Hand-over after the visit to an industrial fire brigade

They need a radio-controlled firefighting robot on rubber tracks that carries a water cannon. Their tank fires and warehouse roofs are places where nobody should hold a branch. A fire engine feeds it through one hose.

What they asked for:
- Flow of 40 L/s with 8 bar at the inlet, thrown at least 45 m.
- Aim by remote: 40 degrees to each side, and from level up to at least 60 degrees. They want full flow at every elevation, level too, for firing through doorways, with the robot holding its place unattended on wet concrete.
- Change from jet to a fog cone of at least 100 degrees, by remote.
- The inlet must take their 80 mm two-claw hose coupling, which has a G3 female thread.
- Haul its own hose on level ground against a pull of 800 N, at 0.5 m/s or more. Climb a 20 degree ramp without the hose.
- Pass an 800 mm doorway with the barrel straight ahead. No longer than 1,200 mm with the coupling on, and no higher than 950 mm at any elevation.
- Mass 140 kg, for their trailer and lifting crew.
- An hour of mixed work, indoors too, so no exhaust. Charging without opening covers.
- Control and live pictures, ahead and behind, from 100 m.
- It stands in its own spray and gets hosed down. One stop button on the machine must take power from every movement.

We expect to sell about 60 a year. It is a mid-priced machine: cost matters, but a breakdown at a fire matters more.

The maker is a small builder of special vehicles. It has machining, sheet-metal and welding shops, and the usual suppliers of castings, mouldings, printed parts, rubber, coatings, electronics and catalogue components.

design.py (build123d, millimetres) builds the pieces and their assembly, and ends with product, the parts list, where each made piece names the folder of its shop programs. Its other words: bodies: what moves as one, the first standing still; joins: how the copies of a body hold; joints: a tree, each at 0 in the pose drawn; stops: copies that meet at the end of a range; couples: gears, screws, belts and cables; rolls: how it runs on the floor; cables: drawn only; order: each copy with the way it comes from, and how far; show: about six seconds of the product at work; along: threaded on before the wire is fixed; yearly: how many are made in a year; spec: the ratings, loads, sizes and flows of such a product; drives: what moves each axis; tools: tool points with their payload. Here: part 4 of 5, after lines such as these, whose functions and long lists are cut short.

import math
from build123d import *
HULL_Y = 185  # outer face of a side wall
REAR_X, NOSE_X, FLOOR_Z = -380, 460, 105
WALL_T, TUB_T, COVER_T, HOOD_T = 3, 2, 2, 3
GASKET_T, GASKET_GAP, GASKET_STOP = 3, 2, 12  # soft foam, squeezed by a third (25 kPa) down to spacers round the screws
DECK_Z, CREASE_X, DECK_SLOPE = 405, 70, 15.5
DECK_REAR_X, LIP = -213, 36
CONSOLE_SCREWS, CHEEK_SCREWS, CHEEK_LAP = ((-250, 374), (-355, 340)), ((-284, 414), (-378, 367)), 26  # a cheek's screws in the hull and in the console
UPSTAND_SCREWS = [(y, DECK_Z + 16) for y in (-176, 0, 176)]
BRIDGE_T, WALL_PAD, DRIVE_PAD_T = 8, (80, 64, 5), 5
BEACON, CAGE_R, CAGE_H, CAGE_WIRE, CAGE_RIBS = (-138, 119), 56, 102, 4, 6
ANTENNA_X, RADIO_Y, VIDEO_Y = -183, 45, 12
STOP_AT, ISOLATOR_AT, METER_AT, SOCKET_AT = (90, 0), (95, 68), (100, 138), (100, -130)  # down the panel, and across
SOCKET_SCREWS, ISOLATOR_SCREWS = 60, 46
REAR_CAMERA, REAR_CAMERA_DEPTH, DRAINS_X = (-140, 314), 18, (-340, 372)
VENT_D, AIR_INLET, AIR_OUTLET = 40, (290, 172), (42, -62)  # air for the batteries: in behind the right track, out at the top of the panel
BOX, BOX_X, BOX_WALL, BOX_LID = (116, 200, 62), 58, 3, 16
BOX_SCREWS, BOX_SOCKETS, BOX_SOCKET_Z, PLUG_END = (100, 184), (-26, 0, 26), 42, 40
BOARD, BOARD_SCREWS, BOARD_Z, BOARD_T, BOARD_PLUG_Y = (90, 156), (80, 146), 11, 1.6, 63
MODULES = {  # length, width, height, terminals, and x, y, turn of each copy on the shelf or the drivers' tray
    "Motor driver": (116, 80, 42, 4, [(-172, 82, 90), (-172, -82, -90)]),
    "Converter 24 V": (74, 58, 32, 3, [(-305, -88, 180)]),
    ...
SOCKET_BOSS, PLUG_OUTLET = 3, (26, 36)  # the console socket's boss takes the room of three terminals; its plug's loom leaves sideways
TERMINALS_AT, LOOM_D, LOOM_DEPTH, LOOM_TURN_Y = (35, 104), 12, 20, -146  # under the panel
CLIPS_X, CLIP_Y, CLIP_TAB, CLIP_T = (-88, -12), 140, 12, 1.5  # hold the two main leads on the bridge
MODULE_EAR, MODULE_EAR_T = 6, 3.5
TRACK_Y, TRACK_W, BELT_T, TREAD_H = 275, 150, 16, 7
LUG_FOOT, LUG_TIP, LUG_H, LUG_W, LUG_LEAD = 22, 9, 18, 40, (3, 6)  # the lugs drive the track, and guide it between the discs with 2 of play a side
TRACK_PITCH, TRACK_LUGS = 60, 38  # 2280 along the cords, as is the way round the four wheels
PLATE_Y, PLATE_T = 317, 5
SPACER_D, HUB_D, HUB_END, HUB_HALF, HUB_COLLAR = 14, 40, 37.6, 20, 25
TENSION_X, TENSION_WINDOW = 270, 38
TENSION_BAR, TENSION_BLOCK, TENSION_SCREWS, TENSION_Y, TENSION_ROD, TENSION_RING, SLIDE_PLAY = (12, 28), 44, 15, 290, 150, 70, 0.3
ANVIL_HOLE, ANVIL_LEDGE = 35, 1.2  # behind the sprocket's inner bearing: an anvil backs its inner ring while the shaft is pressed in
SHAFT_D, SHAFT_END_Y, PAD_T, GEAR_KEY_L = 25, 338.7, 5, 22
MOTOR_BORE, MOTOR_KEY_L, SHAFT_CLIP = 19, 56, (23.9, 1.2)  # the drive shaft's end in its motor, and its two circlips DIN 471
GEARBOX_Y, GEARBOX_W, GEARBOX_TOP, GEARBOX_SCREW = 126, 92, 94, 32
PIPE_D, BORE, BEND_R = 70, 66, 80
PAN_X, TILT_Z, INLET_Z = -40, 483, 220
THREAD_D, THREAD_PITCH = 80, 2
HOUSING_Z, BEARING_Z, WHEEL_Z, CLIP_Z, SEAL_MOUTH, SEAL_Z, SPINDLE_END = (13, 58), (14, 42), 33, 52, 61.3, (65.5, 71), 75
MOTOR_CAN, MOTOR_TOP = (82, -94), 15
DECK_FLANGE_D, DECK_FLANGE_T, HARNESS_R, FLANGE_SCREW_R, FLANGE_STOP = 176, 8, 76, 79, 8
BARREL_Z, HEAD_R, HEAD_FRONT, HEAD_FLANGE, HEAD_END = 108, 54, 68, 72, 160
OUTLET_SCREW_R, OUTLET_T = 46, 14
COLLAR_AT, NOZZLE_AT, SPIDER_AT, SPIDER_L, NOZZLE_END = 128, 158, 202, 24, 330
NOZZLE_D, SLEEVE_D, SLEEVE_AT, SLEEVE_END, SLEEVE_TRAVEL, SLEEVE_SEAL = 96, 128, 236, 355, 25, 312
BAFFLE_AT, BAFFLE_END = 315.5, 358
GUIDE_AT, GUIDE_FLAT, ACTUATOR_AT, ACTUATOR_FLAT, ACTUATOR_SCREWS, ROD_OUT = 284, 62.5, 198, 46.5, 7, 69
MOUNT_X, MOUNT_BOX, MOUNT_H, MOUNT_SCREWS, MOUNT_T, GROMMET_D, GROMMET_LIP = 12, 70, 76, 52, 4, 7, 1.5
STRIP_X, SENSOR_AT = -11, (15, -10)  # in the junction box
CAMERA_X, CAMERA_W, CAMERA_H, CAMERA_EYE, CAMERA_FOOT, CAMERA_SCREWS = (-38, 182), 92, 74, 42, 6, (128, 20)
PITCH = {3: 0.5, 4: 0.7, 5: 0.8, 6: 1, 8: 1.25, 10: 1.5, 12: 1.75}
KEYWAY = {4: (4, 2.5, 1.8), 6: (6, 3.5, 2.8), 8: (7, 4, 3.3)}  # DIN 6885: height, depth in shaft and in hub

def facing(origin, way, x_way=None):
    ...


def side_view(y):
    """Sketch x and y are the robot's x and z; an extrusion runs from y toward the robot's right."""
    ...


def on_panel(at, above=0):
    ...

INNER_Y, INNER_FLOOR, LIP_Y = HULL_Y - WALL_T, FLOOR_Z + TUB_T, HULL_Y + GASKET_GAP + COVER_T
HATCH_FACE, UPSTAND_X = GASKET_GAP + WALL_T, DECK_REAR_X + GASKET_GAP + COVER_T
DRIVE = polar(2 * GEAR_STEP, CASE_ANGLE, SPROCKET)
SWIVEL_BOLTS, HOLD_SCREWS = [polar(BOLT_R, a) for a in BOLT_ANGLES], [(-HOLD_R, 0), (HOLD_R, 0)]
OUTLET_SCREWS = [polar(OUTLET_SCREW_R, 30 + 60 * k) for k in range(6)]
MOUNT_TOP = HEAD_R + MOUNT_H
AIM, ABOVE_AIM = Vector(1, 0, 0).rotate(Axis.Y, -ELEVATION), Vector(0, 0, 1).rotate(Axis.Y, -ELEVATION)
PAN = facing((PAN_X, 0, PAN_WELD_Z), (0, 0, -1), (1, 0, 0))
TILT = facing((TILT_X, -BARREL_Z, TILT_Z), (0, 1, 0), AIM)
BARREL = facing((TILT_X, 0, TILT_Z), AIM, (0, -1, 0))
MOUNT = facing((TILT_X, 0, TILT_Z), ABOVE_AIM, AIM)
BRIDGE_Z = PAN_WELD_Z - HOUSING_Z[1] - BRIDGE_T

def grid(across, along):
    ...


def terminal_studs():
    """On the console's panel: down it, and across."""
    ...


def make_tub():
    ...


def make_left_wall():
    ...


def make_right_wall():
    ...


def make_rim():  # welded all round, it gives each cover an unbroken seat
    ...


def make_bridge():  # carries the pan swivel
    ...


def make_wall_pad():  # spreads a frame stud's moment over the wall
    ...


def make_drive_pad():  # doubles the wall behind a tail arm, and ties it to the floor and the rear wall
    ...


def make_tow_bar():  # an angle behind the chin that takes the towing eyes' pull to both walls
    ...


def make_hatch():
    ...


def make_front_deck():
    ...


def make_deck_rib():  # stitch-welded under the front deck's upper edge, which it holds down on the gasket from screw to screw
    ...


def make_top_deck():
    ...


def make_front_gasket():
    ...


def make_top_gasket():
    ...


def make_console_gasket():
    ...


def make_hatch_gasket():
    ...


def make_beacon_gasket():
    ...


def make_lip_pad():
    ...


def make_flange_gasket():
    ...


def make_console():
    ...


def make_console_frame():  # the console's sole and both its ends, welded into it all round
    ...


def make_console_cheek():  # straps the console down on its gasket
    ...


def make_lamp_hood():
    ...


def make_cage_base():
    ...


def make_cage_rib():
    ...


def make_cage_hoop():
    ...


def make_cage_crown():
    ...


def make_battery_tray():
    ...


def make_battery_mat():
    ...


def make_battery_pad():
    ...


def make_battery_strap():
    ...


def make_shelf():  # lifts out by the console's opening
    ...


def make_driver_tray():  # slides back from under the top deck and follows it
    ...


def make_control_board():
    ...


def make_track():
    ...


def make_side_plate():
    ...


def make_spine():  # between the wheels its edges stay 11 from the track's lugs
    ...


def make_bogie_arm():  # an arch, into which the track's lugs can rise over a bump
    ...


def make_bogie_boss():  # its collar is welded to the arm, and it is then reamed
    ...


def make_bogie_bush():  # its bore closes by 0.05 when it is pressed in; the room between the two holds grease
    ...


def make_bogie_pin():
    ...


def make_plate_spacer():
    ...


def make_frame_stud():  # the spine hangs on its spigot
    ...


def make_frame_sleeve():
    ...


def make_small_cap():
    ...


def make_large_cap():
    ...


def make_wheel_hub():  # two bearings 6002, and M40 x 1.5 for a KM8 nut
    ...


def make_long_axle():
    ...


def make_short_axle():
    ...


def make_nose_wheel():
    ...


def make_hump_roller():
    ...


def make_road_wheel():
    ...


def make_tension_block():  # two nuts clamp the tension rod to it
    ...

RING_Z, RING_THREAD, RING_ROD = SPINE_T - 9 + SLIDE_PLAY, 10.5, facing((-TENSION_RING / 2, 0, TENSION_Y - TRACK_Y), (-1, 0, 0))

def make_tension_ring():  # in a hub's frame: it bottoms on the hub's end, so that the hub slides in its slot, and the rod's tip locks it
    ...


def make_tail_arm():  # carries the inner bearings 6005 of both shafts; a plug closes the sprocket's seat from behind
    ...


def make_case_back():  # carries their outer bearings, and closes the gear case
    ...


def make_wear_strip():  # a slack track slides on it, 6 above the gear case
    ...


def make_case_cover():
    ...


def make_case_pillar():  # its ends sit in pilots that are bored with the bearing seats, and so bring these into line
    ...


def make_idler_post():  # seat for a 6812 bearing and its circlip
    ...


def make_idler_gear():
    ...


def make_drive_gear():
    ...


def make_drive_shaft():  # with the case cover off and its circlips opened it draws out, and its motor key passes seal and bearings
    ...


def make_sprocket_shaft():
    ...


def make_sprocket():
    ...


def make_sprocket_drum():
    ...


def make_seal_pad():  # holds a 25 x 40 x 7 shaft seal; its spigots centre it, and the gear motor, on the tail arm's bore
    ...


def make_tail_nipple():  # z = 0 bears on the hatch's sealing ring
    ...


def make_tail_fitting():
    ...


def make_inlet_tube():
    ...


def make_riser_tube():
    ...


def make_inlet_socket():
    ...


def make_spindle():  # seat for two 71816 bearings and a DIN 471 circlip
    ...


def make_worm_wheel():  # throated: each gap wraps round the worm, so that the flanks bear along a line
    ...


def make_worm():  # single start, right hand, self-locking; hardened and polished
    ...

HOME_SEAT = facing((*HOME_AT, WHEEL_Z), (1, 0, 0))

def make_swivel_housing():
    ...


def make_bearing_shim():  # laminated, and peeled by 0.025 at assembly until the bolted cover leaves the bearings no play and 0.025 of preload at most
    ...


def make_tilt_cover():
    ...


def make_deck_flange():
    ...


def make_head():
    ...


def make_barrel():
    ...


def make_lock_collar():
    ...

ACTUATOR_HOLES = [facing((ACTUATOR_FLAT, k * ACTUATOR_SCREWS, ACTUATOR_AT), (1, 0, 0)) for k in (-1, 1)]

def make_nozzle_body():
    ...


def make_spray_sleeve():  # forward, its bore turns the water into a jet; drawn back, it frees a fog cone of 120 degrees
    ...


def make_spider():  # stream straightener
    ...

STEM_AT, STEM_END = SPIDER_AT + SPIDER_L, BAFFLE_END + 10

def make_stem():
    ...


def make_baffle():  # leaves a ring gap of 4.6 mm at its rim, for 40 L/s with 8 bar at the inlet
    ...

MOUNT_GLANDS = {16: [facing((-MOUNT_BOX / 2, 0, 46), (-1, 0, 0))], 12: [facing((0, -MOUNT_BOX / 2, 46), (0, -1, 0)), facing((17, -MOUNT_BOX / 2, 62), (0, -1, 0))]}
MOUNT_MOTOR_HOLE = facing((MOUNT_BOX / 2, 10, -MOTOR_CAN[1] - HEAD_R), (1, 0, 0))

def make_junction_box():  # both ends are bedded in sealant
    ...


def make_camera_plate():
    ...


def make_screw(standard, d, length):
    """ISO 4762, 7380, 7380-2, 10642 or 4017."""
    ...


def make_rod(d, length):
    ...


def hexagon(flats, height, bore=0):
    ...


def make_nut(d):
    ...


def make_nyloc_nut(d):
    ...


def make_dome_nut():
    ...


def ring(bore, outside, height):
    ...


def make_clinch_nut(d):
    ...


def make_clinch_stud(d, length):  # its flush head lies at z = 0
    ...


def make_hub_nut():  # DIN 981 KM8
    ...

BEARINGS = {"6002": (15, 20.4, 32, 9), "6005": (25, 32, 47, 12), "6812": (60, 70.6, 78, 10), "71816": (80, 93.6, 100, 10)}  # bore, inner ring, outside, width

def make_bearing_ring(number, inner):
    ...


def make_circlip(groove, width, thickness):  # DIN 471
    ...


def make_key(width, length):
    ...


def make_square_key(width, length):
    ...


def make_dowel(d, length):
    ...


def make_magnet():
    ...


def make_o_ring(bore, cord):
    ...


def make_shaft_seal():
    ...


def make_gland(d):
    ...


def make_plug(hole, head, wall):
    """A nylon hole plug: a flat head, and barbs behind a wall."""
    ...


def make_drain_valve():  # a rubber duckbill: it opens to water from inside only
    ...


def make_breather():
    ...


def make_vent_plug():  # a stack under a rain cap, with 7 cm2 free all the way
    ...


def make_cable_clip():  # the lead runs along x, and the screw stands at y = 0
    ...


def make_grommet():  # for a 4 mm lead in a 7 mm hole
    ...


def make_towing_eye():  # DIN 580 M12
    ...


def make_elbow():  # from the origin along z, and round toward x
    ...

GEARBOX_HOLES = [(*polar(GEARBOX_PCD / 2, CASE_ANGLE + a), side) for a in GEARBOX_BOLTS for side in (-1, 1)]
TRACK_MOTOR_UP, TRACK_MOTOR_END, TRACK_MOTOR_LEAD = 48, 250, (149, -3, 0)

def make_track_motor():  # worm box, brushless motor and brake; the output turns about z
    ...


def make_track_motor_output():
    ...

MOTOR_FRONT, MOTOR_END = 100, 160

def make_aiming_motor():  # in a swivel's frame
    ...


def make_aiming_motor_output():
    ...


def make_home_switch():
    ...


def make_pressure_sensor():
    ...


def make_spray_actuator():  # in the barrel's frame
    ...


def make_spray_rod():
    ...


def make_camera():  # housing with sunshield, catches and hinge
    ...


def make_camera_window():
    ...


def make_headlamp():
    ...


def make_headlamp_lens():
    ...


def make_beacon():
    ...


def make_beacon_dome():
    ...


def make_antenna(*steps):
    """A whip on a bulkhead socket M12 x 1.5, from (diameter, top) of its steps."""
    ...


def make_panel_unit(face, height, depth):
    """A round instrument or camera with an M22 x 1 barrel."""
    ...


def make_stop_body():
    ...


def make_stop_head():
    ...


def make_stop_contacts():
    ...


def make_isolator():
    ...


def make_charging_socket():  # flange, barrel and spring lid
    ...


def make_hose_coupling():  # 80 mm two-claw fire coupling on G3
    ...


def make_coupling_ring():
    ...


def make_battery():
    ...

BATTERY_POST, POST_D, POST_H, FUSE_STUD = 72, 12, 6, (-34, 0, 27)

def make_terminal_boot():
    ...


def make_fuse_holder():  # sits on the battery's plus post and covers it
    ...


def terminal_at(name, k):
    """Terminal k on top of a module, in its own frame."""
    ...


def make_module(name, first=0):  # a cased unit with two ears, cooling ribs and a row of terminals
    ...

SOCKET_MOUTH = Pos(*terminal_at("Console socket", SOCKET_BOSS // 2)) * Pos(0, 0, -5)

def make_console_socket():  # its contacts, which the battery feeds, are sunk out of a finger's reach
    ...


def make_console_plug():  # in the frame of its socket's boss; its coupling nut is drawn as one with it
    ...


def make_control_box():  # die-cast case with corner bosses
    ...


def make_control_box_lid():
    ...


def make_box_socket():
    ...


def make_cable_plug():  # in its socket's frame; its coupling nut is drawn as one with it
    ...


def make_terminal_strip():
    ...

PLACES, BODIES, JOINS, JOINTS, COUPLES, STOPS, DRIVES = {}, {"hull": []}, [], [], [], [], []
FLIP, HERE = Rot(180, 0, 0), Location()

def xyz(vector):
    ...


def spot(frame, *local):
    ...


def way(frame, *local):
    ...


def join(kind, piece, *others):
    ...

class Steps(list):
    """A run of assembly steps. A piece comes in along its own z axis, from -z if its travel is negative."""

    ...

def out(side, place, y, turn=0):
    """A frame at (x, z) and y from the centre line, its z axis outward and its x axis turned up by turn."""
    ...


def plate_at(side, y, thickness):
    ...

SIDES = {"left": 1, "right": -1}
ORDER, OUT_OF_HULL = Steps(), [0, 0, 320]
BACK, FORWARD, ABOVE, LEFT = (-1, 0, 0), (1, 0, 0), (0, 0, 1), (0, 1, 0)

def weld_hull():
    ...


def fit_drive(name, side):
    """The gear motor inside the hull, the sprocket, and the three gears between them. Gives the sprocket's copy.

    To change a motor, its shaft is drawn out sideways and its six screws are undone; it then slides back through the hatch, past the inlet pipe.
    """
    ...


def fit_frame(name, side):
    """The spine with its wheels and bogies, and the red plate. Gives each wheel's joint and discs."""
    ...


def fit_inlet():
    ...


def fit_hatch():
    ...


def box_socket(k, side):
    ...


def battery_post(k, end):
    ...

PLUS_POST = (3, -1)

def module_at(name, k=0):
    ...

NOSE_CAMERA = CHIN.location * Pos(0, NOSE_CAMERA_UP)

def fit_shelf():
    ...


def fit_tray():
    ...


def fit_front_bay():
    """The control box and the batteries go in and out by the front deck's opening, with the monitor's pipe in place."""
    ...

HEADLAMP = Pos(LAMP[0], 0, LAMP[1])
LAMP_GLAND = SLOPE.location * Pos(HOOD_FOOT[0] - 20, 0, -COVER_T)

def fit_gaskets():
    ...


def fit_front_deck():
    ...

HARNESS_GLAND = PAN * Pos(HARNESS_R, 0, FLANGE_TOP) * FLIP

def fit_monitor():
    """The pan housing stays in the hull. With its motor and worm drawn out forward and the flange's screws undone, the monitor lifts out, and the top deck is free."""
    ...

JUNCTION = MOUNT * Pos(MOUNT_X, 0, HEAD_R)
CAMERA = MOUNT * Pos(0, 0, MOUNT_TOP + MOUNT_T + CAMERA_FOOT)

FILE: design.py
def fit_head():
    steps = Steps()
    steps.one("Head", TILT, body="tilt")
    steps.many("Stud M6x75", [TILT * Pos(x, y, HOUSING_Z[1] + 14 - 75) * FLIP for x, y in SWIVEL_BOLTS], 20, "tilt")
    ORDER.group("head", steps, LEFT, 90)
    for nut in [TILT * Pos(x, y, 6) * FLIP for x, y in SWIVEL_BOLTS]:
        ORDER.many("Nyloc nut M6", [nut], 10, "tilt", then=[[150, 0, 0] if nut.position.Z < TILT_Z - PIPE_D / 2 else [0, 0, 150]])
    ORDER.one("Pressure sensor", JUNCTION * Pos(*SENSOR_AT), 20, "tilt")
    ORDER.one("Terminal strip", JUNCTION * Pos(STRIP_X, 0), 20, "tilt")
    ORDER.one("Cap screw M3x12", JUNCTION * Pos(STRIP_X, 0, 4), 25, "tilt")
    steps = Steps()
    join("snap", steps.one("Junction box", JUNCTION, body="tilt"), steps.one("Grommet", JUNCTION * MOUNT_MOTOR_HOLE, 10, "tilt"))
    ORDER.group("junction box", steps, way(JUNCTION, 0, 0, 1), 40)
    for d, places in MOUNT_GLANDS.items():
        ORDER.many(f"Gland M{d}", [JUNCTION * place for place in places], 12, "tilt")
    steps = Steps()
    join("snap", steps.one("Camera plate", MOUNT * Pos(0, 0, MOUNT_TOP), body="tilt"), steps.one("Grommet", JUNCTION * Pos(0, 0, MOUNT_H + MOUNT_T), 10, "tilt"))
    ORDER.group("camera plate", steps, way(JUNCTION, 0, 0, 1), 20)
    ORDER.many("Cap screw M5x90", [JUNCTION * Pos(x, y, MOUNT_H + MOUNT_T) for x, y in grid(MOUNT_SCREWS, MOUNT_SCREWS)], 95, "tilt")
    ORDER.unit(CAMERA, 20, ("Camera", "tilt"), ("Camera window", "tilt", CAMERA * facing((CAMERA_X[1] - 5, 0, CAMERA_EYE), FORWARD)))
    ORDER.many("Button screw M6x12", [CAMERA * Pos(CAMERA_SCREWS[0], k * CAMERA_SCREWS[1], -MOUNT_T - CAMERA_FOOT) * FLIP for k in (-1, 1)], 16, "tilt")

    steps = Steps()
    barrel = steps.one("Barrel", BARREL, body="tilt")
    steps.o_ring(barrel, BARREL * Pos(0, 0, HEAD_FRONT - 6), -15, "tilt")
    steps.o_ring(barrel, BARREL * Pos(0, 0, SPIDER_AT - 7), 15, "tilt")
    ORDER.group("barrel", steps, xyz(AIM), 30)
    ORDER.many("Cap screw M6x25", [BARREL * Pos(x, y, HEAD_FRONT + OUTLET_T) for x, y in OUTLET_SCREWS], 30, "tilt")
    ORDER.one("Lock collar", BARREL, 80, "tilt")  # a jam nut: it locks the nozzle with its actuator on the right; the water holds the spider on its shoulder
    steps = Steps()
    body = steps.one("Nozzle body", BARREL, body="tilt")
    steps.one("Spider", BARREL * Pos(0, 0, SPIDER_AT) * Rot(0, 0, 45), -75, "tilt")
    steps.one("Stem", BARREL, 140, "tilt")
    steps.o_ring(body, BARREL * Pos(0, 0, SLEEVE_SEAL), 30, "tilt", "90x3")
    steps.one("Spray sleeve", BARREL, -210, "spray")  # from the rear, so that its screw hole does not cross the O-ring
    steps.one("Baffle", BARREL, 55, "tilt")
    steps.one("Dome nut M10", BARREL * Pos(0, 0, BAFFLE_END), 15, "tilt")
    actuator = steps.unit(BARREL, 30, ("Spray actuator", "tilt"), ("Spray rod", "spray"), along=FORWARD)
    steps.many("Cap screw M4x40", [BARREL * hole * Pos(0, 0, ROD_OUT + 13 - ACTUATOR_FLAT) for hole in ACTUATOR_HOLES], 45, "tilt")
    guide = steps.one("Cap screw M6x30", BARREL * facing((GUIDE_FLAT + 12, 0, GUIDE_AT), FORWARD), 35, "spray")
    ORDER.group("nozzle", steps, xyz(AIM), 100)
    JOINTS.append({"name": "spray", "type": "slide", "on": "tilt", "moves": "spray", "at": spot(BARREL, 0, 0, GUIDE_AT), "axis": xyz(AIM), "range": [-SLEEVE_TRAVEL, 0]})
    STOPS.extend({"joint": "spray", "at": end, "between": [guide, body]} for end in (-SLEEVE_TRAVEL, 0))
    DRIVES.append({"joint": "spray", "by": actuator, "rated": 300, "peak": 400, "speed": 6, "brake": True})


CONSOLE_PLUG = module_at("Console socket") * SOCKET_MOUTH
CONSOLE_TERMINALS = on_panel(TERMINALS_AT, -COVER_T) * facing((0, 0, 0), (0, 0, -1), LEFT)


def fit_console():
    """It is wired on the bench. Its loom lets it rise 200 above the fuses, or lie on the right track, before the one plug is pulled."""
    ORDER.one("Console plug", CONSOLE_PLUG, 15, then=[[-24, 0, 0], OUT_OF_HULL])
    steps, below = Steps(), Pos(0, 0, -COVER_T) * FLIP
    console = steps.one("Console", HERE)
    aside = Steps()
    frame = aside.one("Console frame", HERE)
    aside.clinch(frame, [out(side, at, HULL_Y - COVER_T) * FLIP for side in SIDES.values() for at in CHEEK_SCREWS])
    steps.group("console frame", aside, LEFT, 2 * HULL_Y + 10)
    screws = [on_panel(SOCKET_AT) * Pos(*at) for at in grid(SOCKET_SCREWS, SOCKET_SCREWS)]
    steps.clinch(console, [screw * below for screw in screws], 4, [[30, 40, 0], [0, 0, -120]])
    for y, z in UPSTAND_SCREWS:
        steps.clinch(console, [facing((DECK_REAR_X - COVER_T, y, z), BACK)], then=[[-40, -y / 4, 0], [0, 0, -120]])
    join("weld", console, frame)
    studs = [on_panel(at) * FLIP for at in terminal_studs()]
    join("press", console, *steps.many("Clinch stud M4x12", studs, -16))
    steps.one("Console terminals", CONSOLE_TERMINALS, 16, then=[[0, 0, -120]])
    steps.many("Nyloc nut M4", [stud * Pos(0, 0, COVER_T + MODULE_EAR_T) for stud in studs], 12, then=[[0, 0, -120]])
    steps.one("Vent plug", on_panel(AIR_OUTLET), 18)
    steps.one("Lock nut M40", on_panel(AIR_OUTLET) * below, 16)
    steps.one("Charging socket", on_panel(SOCKET_AT), 35)
    steps.many("Button screw M4x10", [screw * Pos(0, 0, 5) for screw in screws], 14)
    steps.one("Isolator", on_panel(ISOLATOR_AT), -30)
    steps.many("Button screw M4x10", [on_panel(ISOLATOR_AT) * Pos(k * ISOLATOR_SCREWS / 2, 0) for k in (-1, 1)], 14)
    steps.one("Voltmeter", on_panel(METER_AT), 30)
    steps.one("Panel nut M22", on_panel(METER_AT) * below, 25)
    steps.unit(on_panel(STOP_AT), 20, ("Stop button body", "hull"), ("Stop button head", "hull"))
    steps.one("Stop button nut", on_panel(STOP_AT) * below, 16)
    steps.one("Stop button contacts", on_panel(STOP_AT), -15)
    ORDER.group("console", steps, ABOVE, 130)
    for side in SIDES.values():
        ORDER.one("Console cheek", plate_at(side, HULL_Y, COVER_T), -side * 10)
        ORDER.many("Button screw M6x12", [out(side, at, HULL_Y + COVER_T) for at in (*CONSOLE_SCREWS, *CHEEK_SCREWS)], 16)
    ORDER.many("Button screw M6x12", [facing((UPSTAND_X, y, z), FORWARD) for y, z in UPSTAND_SCREWS], 16)


def fit_belt(name, side, sprocket, wheels):
    belt = ORDER.one("Track", side_view(side * TRACK_Y).location, in_place="wound")  # endless: walked on lug by lug, with the outer discs off and the tensioner slack
    for wheel, discs in wheels:
        COUPLES.append({"follows": wheel, "drive": f"{name} sprocket", "between": [discs[0], sprocket], "belt": belt})


# The gear cases and swivels are packed with grease. Gear cases, seal pads, and each screw and fitting that passes through the hull are bedded in sealant.
# Every cover lies on a closed foam frame, and what water gets in leaves by two one-way valves.
# Gas from a failing battery cell leaves by two vent plugs of 7 cm2 each, and the outlet lies above every switch.
weld_hull()
fit_inlet()
RUNNING_GEAR = [(name, side, fit_drive(name, side), fit_frame(name, side)) for name, side in SIDES.items()]
fit_hatch()
fit_shelf()
fit_tray()
fit_gaskets()
fit_monitor()
fit_front_bay()
fit_front_deck()
fit_head()
fit_console()
for running_gear in RUNNING_GEAR:
    fit_belt(*running_gear)


# ---------------------------------------------------------------- Cables inside the hull

def run(d, corners, body="hull", frame=HERE):
    """The points of a cable that follows corners with bends of 3.2 diameters."""
    spots = [Vector(spot(frame, *corner)) for corner in corners]
    legs = [b - a for a, b in zip(spots, spots[1:])]
    points = [(spots[0], legs[0])]
    for corner, before, after in zip(spots[1:], legs, legs[1:]):
        reach = min(3.2 * d * math.tan(math.radians(before.get_angle(after)) / 2), before.length - 0.5, after.length - 0.5)
        points += [(corner - before.normalized() * reach, before), (corner + after.normalized() * reach, after)]
    return [[body, xyz(at), xyz(leg.normalized())] for at, leg in (*points, (spots[-1], legs[-1]))]


def cable(d, colour, *corners, **where):
    return {"d": d, "finish": f"{colour} rubber", "through": run(d, corners, **where)}


def rising(at, z):
    return [tuple(at), (at[0], at[1], z)]


def terminal(name, k, z, which=0):
    return rising(spot(module_at(name, which), *terminal_at(name, k)), z)


def post(k, end, z=322):
    return rising(spot(battery_post(k, end), 0, 0, POST_H), z)


def behind_panel(at, depth, across=0, length=22):
    return [spot(on_panel(at), 0, across, -depth - k * length) for k in (0, 1)]


def from_plug(k, side, y):
    return [spot(box_socket(k, side), 0, 0, reach) for reach in (PLUG_END, y - BOX[1] / 2)]


def in_box(k, side):
    """From a plug on the control board to the back of its socket."""
    socket = spot(box_socket(k, side), 0, 0, -8)
    return cable(6, "black", *rising((socket[0], side * BOARD_PLUG_Y, INNER_FLOOR + BOARD_Z + BOARD_T), socket[2]), socket)


def clipped(side):
    """Along the bridge, through its clips."""
    return [(x, side * CLIP_Y, CLIP_Z_LEAD) for x in (30, -215)]


def link(d, colour, start, end, *between, **where):
    return cable(d, colour, *start, *between, *end[::-1], **where)


def harness():
    """About 350 hang free between the two glands, so that it flexes on 3.5 diameters or more wherever the barrel points."""
    top = spot(HARNESS_GLAND, 0, 0, 25)
    below = run(9, [*from_plug(2, -1, 170), (BOX_X + BOX_SOCKETS[2], -170, 235), (top[0], 0, 235), top])
    loop = [["pan", [40, 50, 490], [0.1, 0.9, 0.4]], ["pan", [-3, 108, 513], [-1, 0.1, 0.1]], ["pan", [-56, 65, 515], [-0.1, -1, -0.1]]]
    return {"d": 9, "finish": "white rubber", "through": below + loop + run(9, [(-MOUNT_BOX / 2 - 26, 0, 46), (-5.5, 0, 46), (-5.5, 0, 13)], "tilt", JUNCTION)}


def to_strip(d, colour, terminal_y, *corners, row=1):
    """In the junction box's frame."""
    return cable(d, colour, *corners, *rising((STRIP_X + 5.5 * row, terminal_y, 13), corners[-1][2])[::-1], body="tilt", frame=JUNCTION)


def under_panel(down, y, depth):
    return spot(on_panel((down, y), -depth), 0, 0, 0)


def console_terminal(pole, depth):
    """From a pole of the terminals under the panel, to a depth below it."""
    x, _, height = terminal_at("Console terminals", POLES.index(pole))
    return [spot(CONSOLE_TERMINALS, x, 0, z) for z in (height, depth - COVER_T)]


def socket_terminal(pole, z):
    return terminal("Console socket", SOCKET_BOSS + POLES.index(pole), z)


def console_loom():
    """A hairpin from the plug out to the right, and back under the panel to the terminals."""
    start, end = spot(CONSOLE_PLUG, -PLUG_OUTLET[0], 0, PLUG_OUTLET[1]), under_panel(TERMINALS_AT[0], TERMINALS_AT[1] - MODULES["Console terminals"][0] / 2, LOOM_DEPTH)
    return cable(LOOM_D, "black", start, (start[0] - 6, LOOM_TURN_Y, start[2]), (start[0] - 16, LOOM_TURN_Y, start[2] + 80), (end[0], end[1] - 30, end[2]), end)


def motor_lead(side):
    """From under the motor, up beside the inlet pipe, to its driver."""
    x, z = DRIVE[0] + TRACK_MOTOR_LEAD[0], DRIVE[1] + TRACK_MOTOR_LEAD[1]
    return [(x, side * GEARBOX_Y, z), (x, side * GEARBOX_Y, z - 38), (x, side * 56, z - 38), (x, side * 56, 366)]


CLIP_Z_LEAD = BRIDGE_Z + BRIDGE_T + CLIP_T + 3.2
DRIVER, VIDEO, RADIO, LOW_RAIL, HIGH_RAIL, BLADE = "Motor driver", "Video transmitter", "Radio receiver", "Converter 12 V", "Converter 24 V", "Blade fuse holder"
POLES = ("switched", "coil", "minus", "fused", "charge", "battery")  # of the console's plug
CABLES = [
    *[link(6, "black", post(k, end), post(k + 1, end)) for k, end in enumerate((1, -1, 1))],
    link(6, "red", rising(spot(battery_post(*PLUS_POST), *FUSE_STUD), CLIP_Z_LEAD), socket_terminal("battery", CLIP_Z_LEAD), clipped(1)[0], (-231, CLIP_Y, CLIP_Z_LEAD)),
    link(6, "black", post(0, -1, CLIP_Z_LEAD), terminal(DRIVER, 0, CLIP_Z_LEAD, 1), *clipped(-1), (-215, -38.5, CLIP_Z_LEAD)),
    link(6, "black", terminal(DRIVER, 0, 347, 1), terminal(DRIVER, 0, 347)),
    link(6, "red", socket_terminal("switched", 332), terminal("Contactor", 0, 357), (-262, 22, 332), (-294, 0, 350)),
    *[link(6, "red", terminal("Contactor", 3, 364), terminal(DRIVER, 1, 364, k)) for k in (0, 1)],
    *[link(10, "black", motor_lead(side), terminal(DRIVER, 3, 366, k)) for k, side in enumerate(SIDES.values())],
    link(3, "red", terminal("Contactor", 0, 345), terminal(BLADE, 0, 334), (-345, 0, 345), (-345, 110, 334)),
    link(3, "red", terminal(BLADE, 1, 320), terminal(LOW_RAIL, 0, 320)),
    link(3, "red", terminal("Contactor", 3, 346), terminal(BLADE, 1, 346, 2)),
    link(3, "red", terminal(BLADE, 0, 328, 2), terminal(HIGH_RAIL, 0, 328)),
    link(3, "black", terminal(DRIVER, 0, 338), terminal(LOW_RAIL, 1, 330)),
    link(3, "black", terminal(DRIVER, 0, 338, 1), terminal(HIGH_RAIL, 1, 334), (-212, -46, 332), (-226, -52, 324), (-262, -62, 326)),
    link(3, "black", terminal("Contactor", 2, 346), terminal(HIGH_RAIL, 1, 346)),
    link(3, "grey", socket_terminal("coil", 324), terminal("Contactor", 1, 348), (-262, 34, 324), (-290, -8, 340)),
    link(4, "black", socket_terminal("minus", 342), terminal(DRIVER, 0, 342)),
    link(3, "red", socket_terminal("fused", 320), terminal(LOW_RAIL, 0, 320), (-262, 65, 320), (-284, 64, 314), (-310, 70, 320)),
    link(4, "red", socket_terminal("charge", 324), terminal(BLADE, 0, 328, 1), (-262, 80, 324), (-300, 118, 328)),
    link(6, "red", socket_terminal("battery", 342), terminal(BLADE, 1, 342, 1)),
    console_loom(),
    link(6, "red", console_terminal("switched", 78), behind_panel(ISOLATOR_AT, 56, -14)),
    link(6, "red", console_terminal("battery", 78), behind_panel(ISOLATOR_AT, 56, 14)),
    link(3, "grey", console_terminal("coil", 46), behind_panel(STOP_AT, 47, -6, 12), under_panel(48, 72, 46), under_panel(48, -6, 59)),
    link(3, "red", console_terminal("fused", 54), behind_panel(STOP_AT, 47, 6, 12), under_panel(56, 102, 54), under_panel(56, 6, 59)),
    *[link(3, colour, console_terminal(pole, 46), behind_panel(METER_AT, 22, across, 24)) for pole, colour, across in (("fused", "red", 4), ("minus", "black", -4))],
    *[link(4, colour, console_terminal(pole, depth), behind_panel(SOCKET_AT, 28, across), under_panel(down, 82, depth), under_panel(down, -50, depth))
      for pole, colour, across, down, depth in (("minus", "black", -8, 20, 50), ("charge", "red", 8, 22, 58))],
    *[in_box(k, side) for k in range(len(BOX_SOCKETS)) for side in SIDES.values()],
    link(6, "grey", from_plug(0, -1, 160), terminal(DRIVER, 2, 346, 1), (BOX_X + BOX_SOCKETS[0], -160, 300), (-118, -96, 300), (-118, -96, 346)),
    link(4, "grey", terminal(DRIVER, 2, 372, 1), terminal(DRIVER, 2, 372)),
    link(4, "grey", terminal(DRIVER, 2, 350), terminal(RADIO, 0, 330), (-222, 72, 350), (-256, 56, 336)),
    link(6, "black", from_plug(1, -1, 172), terminal(HIGH_RAIL, 2, 338), (BOX_X, -172, 298), (-260, -172, 298), (-260, -132, 338)),
    link(4, "black", terminal(LOW_RAIL, 2, 322), terminal(VIDEO, 1, 322), (-280, 40, 322)),
    link(6, "black", from_plug(1, 1, 172), terminal(VIDEO, 1, 326), (BOX_X, 172, 298), (-352, 172, 298), (-352, 110, 326), (-345, 9, 326)),
    link(4, "black", [(REAR_X + REAR_CAMERA_DEPTH + reach, *REAR_CAMERA) for reach in (0, 14)], terminal(VIDEO, 0, 322), (-348, -5, 322)),
    link(3, "black", rising((ANTENNA_X, RADIO_Y, DECK_Z - 12), 380), terminal(RADIO, 1, 342), (-260, 28, 380), (-280, 28, 342)),
    link(3, "black", rising((ANTENNA_X, VIDEO_Y, DECK_Z - 12), 380), terminal(VIDEO, 2, 330), (-240, 12, 380), (-255, 9, 330)),
    link(4, "black", rising((*BEACON, DECK_Z + GASKET_GAP), 384), terminal(LOW_RAIL, 2, 323), (-208, 110, 384), (-222, 110, 330), (-256, 108, 322)),
    link(6, "black", from_plug(0, 1, 160), rising(spot(PAN, *MOTOR_CAN, MOTOR_END), 205), (BOX_X + BOX_SOCKETS[0], 160, 205)),
    link(3, "black", [spot(PAN * HOME_SEAT, 0, 0, reach) for reach in (12, 26)], from_plug(0, 1, 150), (49, -15, 215), (BOX_X + BOX_SOCKETS[0], 40, 195), (BOX_X + BOX_SOCKETS[0], 150, 195)),
    link(5, "black", from_plug(2, 1, 162), [spot(HEADLAMP, -28, 0, 0), spot(LAMP_GLAND, 0, 0, 60)], (BOX_X + BOX_SOCKETS[2], 162, 292), (350, 162, 292), spot(LAMP_GLAND, 0, 0, -30)),
    link(4, "black", from_plug(2, 1, 154), [spot(NOSE_CAMERA, 0, 0, -REAR_CAMERA_DEPTH - reach) for reach in (0, 14)], (BOX_X + BOX_SOCKETS[2], 154, 285), (388, 154, 285)),
    harness(),
    to_strip(4, "black", 12, (MOTOR_CAN[0] - MOUNT_X - 29, 10, 40), (20, 10, 40)),
    to_strip(3, "black", -12, (*SENSOR_AT, 28), (*SENSOR_AT, 38)),
    to_strip(3, "black", -20, *[spot(JUNCTION.inverse() * TILT * HOME_SEAT, 0, 0, reach) for reach in (12, 23)], (74, -104, -69), (74, -104, 62), (17, -104, 62), (17, -20, 62), row=-1),
    cable(4, "white", (0, 0, MOUNT_H + MOUNT_T + GROMMET_LIP), (0, 0, 60), (-5.5, 20, 34), (-5.5, 20, 13), body="tilt", frame=JUNCTION),
    cable(5, "white", (MOUNT_X + STRIP_X + 5.5, -4, HEAD_R + 13), (MOUNT_X, -8, HEAD_R + 46), (MOUNT_X, -110, HEAD_R + 46), (96, -110, 50), (140, -98, -30), (140, -34, -88),
          (94, -ROD_OUT, -70), (94, -ROD_OUT, 0), (ACTUATOR_AT - 80, -ROD_OUT, 0), body="tilt", frame=MOUNT),
]


def copies(name, piece):
    return [place * piece for place in PLACES[name]]


if __name__ == "__main__":
    assembly = Compound(children=[
        *copies("Tub", make_tub()),  # Tub
        *copies("Tow bar", make_tow_bar()),  # Tow bar
        *copies("Clinch nut M6", make_clinch_nut(6)),  # Clinch nut M6
        *copies("Bridge", make_bridge()),  # Bridge
        *copies("Rim", make_rim()),  # Rim
        *copies("Left wall", make_left_wall()),  # Left wall
        *copies("Drive pad", make_drive_pad()),  # Drive pad
        *copies("Wall pad", make_wall_pad()),  # Wall pad
        *copies("Right wall", make_right_wall()),  # Right wall
        *copies("Drain valve", make_drain_valve()),  # Drain valve
        *copies("Breather", make_breather()),  # Breather
        *copies("Vent plug", make_vent_plug()),  # Vent plug
        *copies("Lock nut M40", hexagon(46, 5, VENT_D)),  # Lock nut M40
        *copies("Towing eye", make_towing_eye()),  # Towing eye
        *copies("Nyloc nut M12", make_nyloc_nut(12)),  # Nyloc nut M12
        *copies("Frame stud", make_frame_stud()),  # Frame stud
        *copies("Washer M10", ring(10.5, 20, 2)),  # Washer M10
        *copies("Hex bolt M10x30", make_screw("ISO4017", 10, 30)),  # Hex bolt M10x30
        *copies("Tail arm", make_tail_arm()),  # Tail arm
        *copies("Bearing 6005 inner ring", make_bearing_ring("6005", True)),  # Bearing 6005 inner ring
        *copies("Bearing 6005 outer ring", make_bearing_ring("6005", False)),  # Bearing 6005 outer ring
        *copies("Arm plug", make_plug(ANVIL_HOLE, ANVIL_HOLE + 4, ANVIL_LEDGE)),  # Arm plug
        *copies("Wear strip", make_wear_strip()),  # Wear strip
        *copies("Countersunk screw M4x12", make_screw("ISO10642", 4, 12)),  # Countersunk screw M4x12
        *copies("Drive shaft", make_drive_shaft()),  # Drive shaft
        *copies("Circlip 25", make_circlip(SHAFT_CLIP[0], 3, SHAFT_CLIP[1])),  # Circlip 25
        *copies("Seal pad", make_seal_pad()),  # Seal pad
        *copies("Shaft seal", make_shaft_seal()),  # Shaft seal
        *copies("Key 6x6x56", make_key(6, MOTOR_KEY_L)),  # Key 6x6x56
        *copies("Track motor", make_track_motor()),  # Track motor
        *copies("Track motor output", make_track_motor_output()),  # Track motor output
        *copies("Cap screw M8x40", make_screw("ISO4762", 8, 40)),  # Cap screw M8x40
        *copies("Sprocket shaft", make_sprocket_shaft()),  # Sprocket shaft
        *copies("Key 8x7x40", make_key(8, 40)),  # Key 8x7x40
        *copies("Sprocket", make_sprocket()),  # Sprocket
        *copies("Sprocket drum", make_sprocket_drum()),  # Sprocket drum
        *copies("Case pillar", make_case_pillar()),  # Case pillar
        *copies("Case back", make_case_back()),  # Case back
        *copies("Key 8x7x22", make_square_key(8, GEAR_KEY_L)),  # Key 8x7x22
        *copies("Drive gear", make_drive_gear()),  # Drive gear
        *copies("Gear washer", ring(8.4, 30, 1.5)),  # Gear washer
        *copies("Button screw M8x16", make_screw("ISO7380", 8, 16)),  # Button screw M8x16
        *copies("Idler gear", make_idler_gear()),  # Idler gear
        *copies("Bearing 6812 inner ring", make_bearing_ring("6812", True)),  # Bearing 6812 inner ring
        *copies("Bearing 6812 outer ring", make_bearing_ring("6812", False)),  # Bearing 6812 outer ring
        *copies("Idler post", make_idler_post()),  # Idler post
        *copies("Circlip 60", make_circlip(57, 5.8, 2)),  # Circlip 60
        *copies("Case cover", make_case_cover()),  # Case cover
        *copies("Button screw M6x40", make_screw("ISO7380", 6, 40)),  # Button screw M6x40
        *copies("Case plug", make_plug(25, 30, 5)),  # Case plug
        *copies("Spine", make_spine()),  # Spine
        *copies("Tension block", make_tension_block()),  # Tension block
        *copies("Cap screw M6x20", make_screw("ISO4762", 6, 20)),  # Cap screw M6x20
        *copies("Nut M8", make_nut(8)),  # Nut M8
        *copies("Stud M8x150", make_rod(8, TENSION_ROD)),  # Stud M8x150
        *copies("Wheel hub", make_wheel_hub()),  # Wheel hub
        *copies("Hub nut", make_hub_nut()),  # Hub nut
        *copies("Tension ring", make_tension_ring()),  # Tension ring
        *copies("Bearing 6002 inner ring", make_bearing_ring("6002", True)),  # Bearing 6002 inner ring
        *copies("Bearing 6002 outer ring", make_bearing_ring("6002", False)),  # Bearing 6002 outer ring
        *copies("Long axle", make_long_axle()),  # Long axle
        *copies("Nose wheel", make_nose_wheel()),  # Nose wheel
        *copies("Wheel screw", make_screw("ISO7380-2", 10, 16)),  # Wheel screw
        *copies("Hump roller", make_hump_roller()),  # Hump roller
        *copies("Bogie arm", make_bogie_arm()),  # Bogie arm
        *copies("Bogie boss", make_bogie_boss()),  # Bogie boss
        *copies("Bogie bush", make_bogie_bush()),  # Bogie bush
        *copies("Bogie pin", make_bogie_pin()),  # Bogie pin
        *copies("Cap screw M8x20", make_screw("ISO4762", 8, 20)),  # Cap screw M8x20
        *copies("Plate spacer", make_plate_spacer()),  # Plate spacer
        *copies("Short axle", make_short_axle()),  # Short axle
        *copies("Road wheel", make_road_wheel()),  # Road wheel
        *copies("Button screw M6x16", make_screw("ISO7380", 6, 16)),  # Button screw M6x16
        *copies("Frame sleeve", make_frame_sleeve()),  # Frame sleeve
        *copies("Side plate", make_side_plate()),  # Side plate
        *copies("Small cap", make_small_cap()),  # Small cap
        *copies("Large cap", make_large_cap()),  # Large cap
        *copies("Countersunk screw M10x80", make_screw("ISO10642", 10, 80)),  # Countersunk screw M10x80
        *copies("Tension plug", make_plug(TENSION_WINDOW, TENSION_WINDOW + 4, PLATE_T)),  # Tension plug
        *copies("Tail nipple", make_tail_nipple()),  # Tail nipple
        *copies("Inlet tube", make_inlet_tube()),  # Inlet tube
        *copies("Elbow", make_elbow()),  # Elbow
        *copies("Inlet socket", make_inlet_socket()),  # Inlet socket
        *copies("O-ring 70x3", make_o_ring(70, 3)),  # O-ring 70x3
        *copies("Hatch gasket", make_hatch_gasket()),  # Hatch gasket
        *copies("Sealing ring", ring(THREAD_D + 0.5, 98, GASKET_GAP)),  # Sealing ring
        *copies("Hatch", make_hatch()),  # Hatch
        *copies("Button screw M6x12", make_screw("ISO7380", 6, 12)),  # Button screw M6x12
        *copies("Tail fitting", make_tail_fitting()),  # Tail fitting
        *copies("Hose coupling", make_hose_coupling()),  # Hose coupling
        *copies("Coupling ring", make_coupling_ring()),  # Coupling ring
        *copies("Driver tray", make_driver_tray()),  # Driver tray
        *copies("Shelf", make_shelf()),  # Shelf
        *copies("Motor driver", make_module("Motor driver")),  # Motor driver
        *copies("Converter 24 V", make_module("Converter 24 V")),  # Converter 24 V
        *copies("Contactor", make_module("Contactor")),  # Contactor
        *copies("Cable clip", make_cable_clip()),  # Cable clip
        *copies("Blade fuse holder", make_module("Blade fuse holder")),  # Blade fuse holder
        *copies("Converter 12 V", make_module("Converter 12 V")),  # Converter 12 V
        *copies("Radio receiver", make_module("Radio receiver")),  # Radio receiver
        *copies("Video transmitter", make_module("Video transmitter")),  # Video transmitter
        *copies("Console socket", make_console_socket()),  # Console socket
        *copies("Cap screw M4x8", make_screw("ISO4762", 4, 8)),  # Cap screw M4x8
        *copies("Cap screw M6x16", make_screw("ISO4762", 6, 16)),  # Cap screw M6x16
        *copies("Hull camera", make_panel_unit(28, 12, REAR_CAMERA_DEPTH)),  # Hull camera
        *copies("Panel nut M22", hexagon(26, 2.5, 22)),  # Panel nut M22
        *copies("Battery tray", make_battery_tray()),  # Battery tray
        *copies("Battery mat", make_battery_mat()),  # Battery mat
        *copies("Battery pad", make_battery_pad()),  # Battery pad
        *copies("Top gasket", make_top_gasket()),  # Top gasket
        *copies("Front gasket", make_front_gasket()),  # Front gasket
        *copies("Console gasket", make_console_gasket()),  # Console gasket
        *copies("Lip pad", make_lip_pad()),  # Lip pad

        *copies("Gasket spacer", ring(6.4, GASKET_STOP, GASKET_GAP)),  # Gasket spacer
        *copies("Spindle", make_spindle()),  # Spindle
        *copies("Riser tube", make_riser_tube()),  # Riser tube
        *copies("O-ring 83x2", make_o_ring(83, 2)),  # O-ring 83x2
        *copies("Tilt cover", make_tilt_cover()),  # Tilt cover
        *copies("Bearing shim", make_bearing_shim()),  # Bearing shim
        *copies("Bearing 71816 inner ring", make_bearing_ring("71816", True)),  # Bearing 71816 inner ring
        *copies("Bearing 71816 outer ring", make_bearing_ring("71816", False)),  # Bearing 71816 outer ring
        *copies("Key 6x6x14", make_key(6, 14)),  # Key 6x6x14
        *copies("Worm wheel", make_worm_wheel()),  # Worm wheel
        *copies("Magnet", make_magnet()),  # Magnet
        *copies("Circlip 80", make_circlip(76.5, 7.4, 2.5)),  # Circlip 80
        *copies("Swivel housing", make_swivel_housing()),  # Swivel housing
        *copies("Dowel 8x16", make_dowel(8, 16)),  # Dowel 8x16
        *copies("Dowel 8x10", make_dowel(8, 10)),  # Dowel 8x10
        *copies("Home switch", make_home_switch()),  # Home switch
        *copies("Worm", make_worm()),  # Worm
        *copies("Key 4x4x16", make_key(4, 16)),  # Key 4x4x16
        *copies("Aiming motor", make_aiming_motor()),  # Aiming motor
        *copies("Aiming motor output", make_aiming_motor_output()),  # Aiming motor output
        *copies("Tilt motor", make_aiming_motor()),  # Tilt motor
        *copies("Tilt motor output", make_aiming_motor_output()),  # Tilt motor output
        *copies("Cap screw M5x45", make_screw("ISO4762", 5, 45)),  # Cap screw M5x45
        *copies("Deck flange", make_deck_flange()),  # Deck flange
        *copies("Flange gasket", make_flange_gasket()),  # Flange gasket
        *copies("Flange spacer", ring(4.3, FLANGE_STOP, GASKET_GAP)),  # Flange spacer
        *copies("Button screw M4x16", make_screw("ISO7380", 4, 16)),  # Button screw M4x16
        *copies("Top deck", make_top_deck()),  # Top deck
        *copies("Beacon gasket", make_beacon_gasket()),  # Beacon gasket
        *copies("Radio antenna", make_antenna((18, 12), (12, 46), (6, 233))),  # Radio antenna
        *copies("Lock nut M12", hexagon(15, 2.8, 12)),  # Lock nut M12
        *copies("Video antenna", make_antenna((16, 10), (10, 60), (4, 200))),  # Video antenna
        *copies("Beacon", make_beacon()),  # Beacon
        *copies("Beacon dome", make_beacon_dome()),  # Beacon dome
        *copies("Button screw M4x10", make_screw("ISO7380", 4, 10)),  # Button screw M4x10
        *copies("Cage base", make_cage_base()),  # Cage base
        *copies("Cage rib", make_cage_rib()),  # Cage rib
        *copies("Cage hoop", make_cage_hoop()),  # Cage hoop
        *copies("Cage crown", make_cage_crown()),  # Cage crown
        *copies("Button screw M4x6", make_screw("ISO7380", 4, 6)),  # Button screw M4x6
        *copies("Cap screw M6x80", make_screw("ISO4762", 6, 80)),  # Cap screw M6x80
        *copies("Gland M16", make_gland(16)),  # Gland M16
        *copies("Control box", make_control_box()),  # Control box
        *copies("Control board", make_control_board()),  # Control board
        *copies("Cap screw M3x8", make_screw("ISO4762", 3, 8)),  # Cap screw M3x8
        *copies("Box socket", make_box_socket()),  # Box socket
        *copies("Cable plug", make_cable_plug()),  # Cable plug
        *copies("Control box lid", make_control_box_lid()),  # Control box lid
        *copies("Cap screw M4x25", make_screw("ISO4762", 4, 25)),  # Cap screw M4x25
        *copies("Button screw M5x12", make_screw("ISO7380", 5, 12)),  # Button screw M5x12
        *copies("Battery", make_battery()),  # Battery
        *copies("Battery strap", make_battery_strap()),  # Battery strap
        *copies("Terminal boot", make_terminal_boot()),  # Terminal boot
        *copies("Fuse holder", make_fuse_holder()),  # Fuse holder
        *copies("Front deck", make_front_deck()),  # Front deck
        *copies("Deck rib", make_deck_rib()),  # Deck rib
        *copies("Gland M12", make_gland(12)),  # Gland M12
        *copies("Lamp hood", make_lamp_hood()),  # Lamp hood
        *copies("Button screw M6x10", make_screw("ISO7380", 6, 10)),  # Button screw M6x10
        *copies("Headlamp", make_headlamp()),  # Headlamp
        *copies("Headlamp lens", make_headlamp_lens()),  # Headlamp lens
        *copies("Hex bolt M6x12", make_screw("ISO4017", 6, 12)),  # Hex bolt M6x12
        *copies("Head", make_head()),  # Head
        *copies("Stud M6x75", make_rod(6, 75)),  # Stud M6x75
        *copies("Nyloc nut M6", make_nyloc_nut(6)),  # Nyloc nut M6
        *copies("Pressure sensor", make_pressure_sensor()),  # Pressure sensor
        *copies("Terminal strip", make_terminal_strip()),  # Terminal strip
        *copies("Cap screw M3x12", make_screw("ISO4762", 3, 12)),  # Cap screw M3x12
        *copies("Junction box", make_junction_box()),  # Junction box
        *copies("Grommet", make_grommet()),  # Grommet
        *copies("Camera plate", make_camera_plate()),  # Camera plate
        *copies("Cap screw M5x90", make_screw("ISO4762", 5, 90)),  # Cap screw M5x90
        *copies("Camera", make_camera()),  # Camera
        *copies("Camera window", make_camera_window()),  # Camera window
        *copies("Barrel", make_barrel()),  # Barrel
        *copies("Cap screw M6x25", make_screw("ISO4762", 6, 25)),  # Cap screw M6x25
        *copies("Lock collar", make_lock_collar()),  # Lock collar
        *copies("Nozzle body", make_nozzle_body()),  # Nozzle body
        *copies("Spider", make_spider()),  # Spider
        *copies("Stem", make_stem()),  # Stem
        *copies("O-ring 90x3", make_o_ring(90, 3)),  # O-ring 90x3
        *copies("Spray sleeve", make_spray_sleeve()),  # Spray sleeve
        *copies("Baffle", make_baffle()),  # Baffle
        *copies("Dome nut M10", make_dome_nut()),  # Dome nut M10
        *copies("Spray actuator", make_spray_actuator()),  # Spray actuator
        *copies("Spray rod", make_spray_rod()),  # Spray rod
        *copies("Cap screw M4x40", make_screw("ISO4762", 4, 40)),  # Cap screw M4x40
        *copies("Cap screw M6x30", make_screw("ISO4762", 6, 30)),  # Cap screw M6x30
        *copies("Console", make_console()),  # Console
        *copies("Console frame", make_console_frame()),  # Console frame
        *copies("Console cheek", make_console_cheek()),  # Console cheek
        *copies("Clinch nut M4", make_clinch_nut(4)),  # Clinch nut M4
        *copies("Clinch stud M4x12", make_clinch_stud(4, 12)),  # Clinch stud M4x12
        *copies("Console terminals", make_module("Console terminals")),  # Console terminals
        *copies("Nyloc nut M4", make_nyloc_nut(4)),  # Nyloc nut M4
        *copies("Console plug", make_console_plug()),  # Console plug
        *copies("Charging socket", make_charging_socket()),  # Charging socket
        *copies("Isolator", make_isolator()),  # Isolator
        *copies("Voltmeter", make_panel_unit(34, 8, 22)),  # Voltmeter
        *copies("Stop button body", make_stop_body()),  # Stop button body
        *copies("Stop button head", make_stop_head()),  # Stop button head
        *copies("Stop button nut", ring(22, 28.5, 6)),  # Stop button nut
        *copies("Stop button contacts", make_stop_contacts()),  # Stop button contacts
        *copies("Track", make_track()),  # Track
    ])


# ---------------------------------------------------------------- Product

STEEL, STAINLESS, ALLOY, SHEET_ALLOY, SHAFT_STEEL = "mild steel S235", "stainless steel 304", "aluminium 6061-T6", "aluminium 5052-H32", "steel C45"
BLACK, RED, WHITE, SILVER, BRIGHT = "#17181b paint", "#b5231f paint", "white paint", "aluminium", "stainless steel"
MADE = {  # material, finish: pieces
    (STEEL, BLACK): ("Tub", "Left wall", "Right wall", "Rim", "Bridge", "Wall pad", "Drive pad", "Tow bar", "Hatch", "Bogie arm", "Bogie boss", "Tension block"),
    (STEEL, WHITE): ("Cage base", "Cage rib", "Cage hoop", "Cage crown"),
    (SHEET_ALLOY, BLACK): ("Front deck", "Top deck", "Console", "Console frame", "Console cheek", "Lamp hood"),
    (SHEET_ALLOY, SILVER): ("Battery tray", "Battery strap", "Shelf", "Driver tray"),
    (ALLOY, RED): ("Side plate", "Case cover", "Tail fitting"),
    (ALLOY, BLACK): ("Spine", "Tail arm", "Case back", "Case pillar", "Wheel hub", "Frame stud", "Frame sleeve", "Plate spacer", "Small cap", "Sprocket",
                     "Tension ring", "Swivel housing", "Head", "Junction box", "Deck rib"),
    (ALLOY, SILVER): ("Camera plate", "Large cap", "Idler post", "Seal pad", "Deck flange", "Tilt cover", "Barrel", "Nozzle body", "Spray sleeve", "Spider", "Baffle"),
    (SHAFT_STEEL, "blackened steel"): ("Drive gear", "Idler gear"),
    (SHAFT_STEEL, "zinc steel"): ("Drive shaft", "Sprocket shaft", "Long axle", "Short axle", "Bogie pin"),
    (STAINLESS, BRIGHT): ("Tail nipple", "Inlet tube", "Inlet socket", "Riser tube", "Spindle", "Stem", "Bearing shim"),
    ("stainless steel 420", BRIGHT): ("Worm",),
    ("phosphor bronze", "bronze"): ("Worm wheel", "Bogie bush"),
    ("brass C360", "brass"): ("Lock collar",),
    ("acetal (POM)", "black plastic"): ("Nose wheel", "Hump roller", "Road wheel", "Sprocket drum", "Wear strip"),
    ("foam", "black rubber"): ("Front gasket", "Top gasket", "Console gasket", "Hatch gasket", "Beacon gasket", "Flange gasket", "Lip pad", "Battery mat",
                               "Battery pad"),  # closed-cell EPDM sponge
    ("FR4", "green plastic"): ("Control board",),
}
PIECES = {name: {"folder": name.lower().replace(" ", "_"), "material": material, "finish": finish} for (material, finish), names in MADE.items() for name in names}


def thread(male, d, start, end, place=HERE, pitch=None):
    return {"male": male, "d": d, "pitch": pitch or PITCH[d], "from": spot(place, 0, 0, start), "to": spot(place, 0, 0, end)}


def bought(name, what, material, finish, grams, *threads):
    PIECES[name] = {"bought": what, "material": material, "finish": finish, "grams": grams, **({"threads": list(threads)} if threads else {})}


for name, male, start, end in (("Tail nipple", True, 4, HATCH_FACE + 22), ("Tail fitting", False, 3, 26), ("Barrel", True, COLLAR_AT - 6, SPIDER_AT - 22),
                               ("Lock collar", False, COLLAR_AT, NOZZLE_AT), ("Nozzle body", False, NOZZLE_AT + 3, NOZZLE_AT + 26)):
    PIECES[name]["threads"] = [thread(male, THREAD_D, start, end, pitch=THREAD_PITCH)]
PIECES["Stem"]["threads"] = [thread(True, 10, STEM_AT - 20, STEM_AT - 3), thread(True, 10, BAFFLE_END - 4, STEM_END)]
PIECES["Spider"]["threads"] = [thread(False, 10, 0, SPIDER_L)]
PIECES["Wheel hub"]["threads"], PIECES["Tension ring"]["threads"] = [thread(True, HUB_D, -5, 8, pitch=1.5)], [thread(False, HUB_D, RING_Z, RING_THREAD, pitch=1.5)]

STANDARDS = {"Cap screw": "ISO4762", "Button screw": "ISO7380", "Countersunk screw": "ISO10642", "Hex bolt": "ISO4017", "Nut": "ISO4032", "Nyloc nut": "ISO10511", "Dome nut": "DIN1587",
             "Stud": "ROD", "Washer": "ISO7089", "Clinch nut": "CLINCH", "Clinch stud": "STUD", "Dowel": "ISO2338", "Gland": "GLAND", "O-ring": "ORING"}
for name in PLACES:
    kind, _, size = name.rpartition(" ")
    if kind in STANDARDS:
        PIECES[name] = {"bought": f"{STANDARDS[kind]} {size}", "finish": {"Gland": "black plastic", "O-ring": "black rubber"}.get(kind, BRIGHT)}
PIECES["Magnet"] = {"bought": "MAGNET 6x3"}
for part in ("inner", "outer"):
    for number, clearance, grams in (("6002", "C4", 15), ("6005", "C4", 40), ("6812", "C3", 52)):  # extra clearance, as both rings are pressed
        bore, _, outside, width = BEARINGS[number]
        bought(f"Bearing {number} {part} ring", f"sealed ball bearing {number}-2RS {clearance}, {bore} x {outside} x {width}, with waterproof grease", "bearing steel 100Cr6", "steel", grams)
    bought(f"Bearing 71816 {part} ring", "stainless angular contact ball bearing S71816-B, 40 degrees, 80 x 100 x 10", "stainless steel 420", "steel", 75)
for form, width, length, grams in (("A", 6, MOTOR_KEY_L, 15.5), ("A", 8, 40, 17), ("B", 8, 22, 9.7), ("A", 6, 14, 3.6), ("A", 4, 16, 1.9)):
    bought(f"Key {width}x{KEYWAY[width][0]}x{length}", f"parallel key DIN6885 {form} {width} x {KEYWAY[width][0]} x {length}, steel C45", SHAFT_STEEL, "steel", grams)
bought("Circlip 25", "stainless external circlip DIN471 25 x 1.2", "stainless steel 420", BRIGHT, 1.9)
bought("Circlip 60", "external circlip DIN471 60 x 2", "spring steel", "blackened steel", 13)
bought("Circlip 80", "external circlip DIN471 80 x 2.5", "spring steel", "blackened steel", 27)
PIECES["Circlip 25"]["flexible"] = PIECES["Circlip 60"]["flexible"] = PIECES["Circlip 80"]["flexible"] = True
bought("Gear washer", "penny washer M8, 30 x 1.5", STAINLESS, BRIGHT, 7.6)
bought("Wheel screw", "flanged button screw ISO7380-2 M10x16", STAINLESS, BRIGHT, 17, thread(True, 10, 0, -16))
bought("Gasket spacer", "aluminium spacer M6, 12 x 2", ALLOY, SILVER, 0.4)
bought("Flange spacer", "aluminium spacer M4, 8 x 2", ALLOY, SILVER, 0.2)
bought("Hub nut", "bearing lock nut DIN981 KM8, M40 x 1.5", SHAFT_STEEL, "blackened steel", 85, thread(False, HUB_D, 0, 9, pitch=1.5))
bought("Lock nut M12", "gland lock nut M12 x 1.5", "brass C360", "nickel", 2, thread(False, 12, 0, 2.8, pitch=1.5))
bought("Lock nut M40", "gland lock nut M40 x 1.5", "PA6", "black plastic", 4, thread(False, VENT_D, 0, 5, pitch=1.5))
bought("Panel nut M22", "panel nut M22 x 1", "brass C360", "nickel", 4, thread(False, 22, 0, 2.5, pitch=1))
bought("Shaft seal", "rotary shaft seal 25 x 40 x 7, type AS, nbr", "rubber NBR", "black rubber", 8)
bought("Towing eye", "eye bolt DIN580 M12", STEEL, BLACK, 180, thread(True, 12, 0, -20.5))
bought("Drain valve", "snap-in duckbill drain valve 12 mm", "rubber EPDM", "black rubber", 1.2)
bought("Breather", "membrane vent plug M12 x 1.5, IP68", "PA6", "black plastic", 3, thread(True, 12, 0, -9, pitch=1.5))
bought("Vent plug", "labyrinth vent plug M40 x 1.5 with seal, 7 cm2 free, IP55", "PA6", "black plastic", 22, thread(True, VENT_D, 0, -12, pitch=1.5))
bought("Sealing ring", "flat fibre sealing ring 80 x 98 x 2", "phenolic laminate", "dark grey plastic", 7)
bought("Tension plug", "snap-in hole plug 38 mm", "PA6", "black plastic", 4)
bought("Cable clip", "insulating P-clip for a 6 mm lead", "PA6", "black plastic", 1)
bought("Terminal boot", "insulating boot for a battery post", "rubber EPDM", "black rubber", 3.5)
bought("Box socket", "keyed panel socket M16, 2 to 12 poles, 8 A, IP67, with a lead to the board", "brass C360", "nickel", 22, thread(True, 16, 0, -8, pitch=1.5), thread(True, 14, 5, 14, pitch=1))
bought("Cable plug", "keyed cable plug with coupling nut, 2 to 12 poles, 8 A, IP67", "PA6", "black plastic", 12, thread(False, 14, 6, 14, pitch=1))
bought("Console socket", "keyed panel socket on a terminal base, 2 poles of 60 A and 4 of 16 A, IP65, with covered terminals", "PA6-GF30", "black plastic", 130,
       thread(True, 28, 3, 14, SOCKET_MOUTH, 1.5))
bought("Console plug", "keyed elbow plug with coupling nut, 2 poles of 60 A and 4 of 16 A, IP65", "PA6-GF30", "black plastic", 55, thread(False, 28, 4, 14, pitch=1.5))
bought("Console terminals", "covered terminal block, 6 poles, 60 A", "PA6-GF30", "black plastic", 110)
bought("Home switch", "Hall switch M8 x 1, 5 V, IP67", STAINLESS, BRIGHT, 9, thread(True, 8, 0, -8.5, pitch=1))
bought("Pressure sensor", "pressure sensor 0 to 16 bar, 5 V, output 0.5 to 4.5 V, M12 x 1.5 with seal, IP67", "stainless steel 316", BRIGHT, 60, thread(True, 12, 0, -11, pitch=1.5))
bought("Fuse holder", "battery terminal fuse holder with 60 A 58 V fuse, covered, IP66", "PA6-GF30", "red plastic", 60)
bought("Case plug", "snap-in hole plug 25 mm", "PA6", "black plastic", 2)
bought("Arm plug", "snap-in hole plug 35 mm", "PA6", "black plastic", 3)
bought("Grommet", "cable grommet 4 x 7, for a 4 mm wall", "rubber EPDM", "black rubber", 0.3)
bought("Elbow", "weld bend DIN 11852 DN65, 90 degrees, 70 x 2", STAINLESS, BRIGHT, 425)
bought("Track", f"endless rubber robot track {TRACK_W} x {TRACK_PITCH} x {TRACK_LUGS}, corded, with centre guide lugs {LUG_W} x {LUG_H}", "rubber NR", "#2b2b2d rubber", 6500)

TRACK_MOTOR = "brushless worm gear motor 48 V 500 W, 40:1, 75 rpm, 44 N m, IP65, hollow shaft 19, with Hall encoder and holding brake"
ACTUATOR = "linear actuator 24 V 12 W, 300 N, stroke 25, IP67, with limit switches"
STOP_BUTTON = "emergency stop button 22 mm, twist release, 2 NC, 6 A, IP66"
bought("Track motor", TRACK_MOTOR, "aluminium A380", "dark grey paint", 7000,
       *[thread(False, 8, 0, -16, facing((x, y, side * GEARBOX_W / 2), (0, 0, side))) for x, y, side in GEARBOX_HOLES],
       *[thread(False, 6, 0, -15, facing((k * GEARBOX_SCREW, GEARBOX_TOP, 0), LEFT)) for k in (-1, 1)])
bought("Track motor output", TRACK_MOTOR, SHAFT_STEEL, "steel", 650)
for name, output in (("Aiming motor", "210 rpm, 2 N m"), ("Tilt motor", "100 rpm, 4 N m")):
    what = f"DC gear motor 24 V 60 W, 3.1 A, {output}, IP67, hollow shaft 12, with Hall encoder"
    bought(name, what, "aluminium A380", BLACK, 1350)
    bought(f"{name} output", what, SHAFT_STEEL, "steel", 50)
bought("Spray actuator", ACTUATOR, ALLOY, SILVER, 220)
bought("Spray rod", ACTUATOR, STAINLESS, BRIGHT, 50)
for name, material, finish, grams, threads in (("body", "PA6", "yellow plastic", 14, [thread(True, 22, 0, -13, pitch=1.5)]), ("head", "PA6", "red plastic", 18, []),
                                               ("nut", "PA6", "black plastic", 2, [thread(False, 22, 0, 6, pitch=1.5)]), ("contacts", "PA6", "black plastic", 26, [])):
    bought(f"Stop button {name}", STOP_BUTTON, material, finish, grams, *threads)
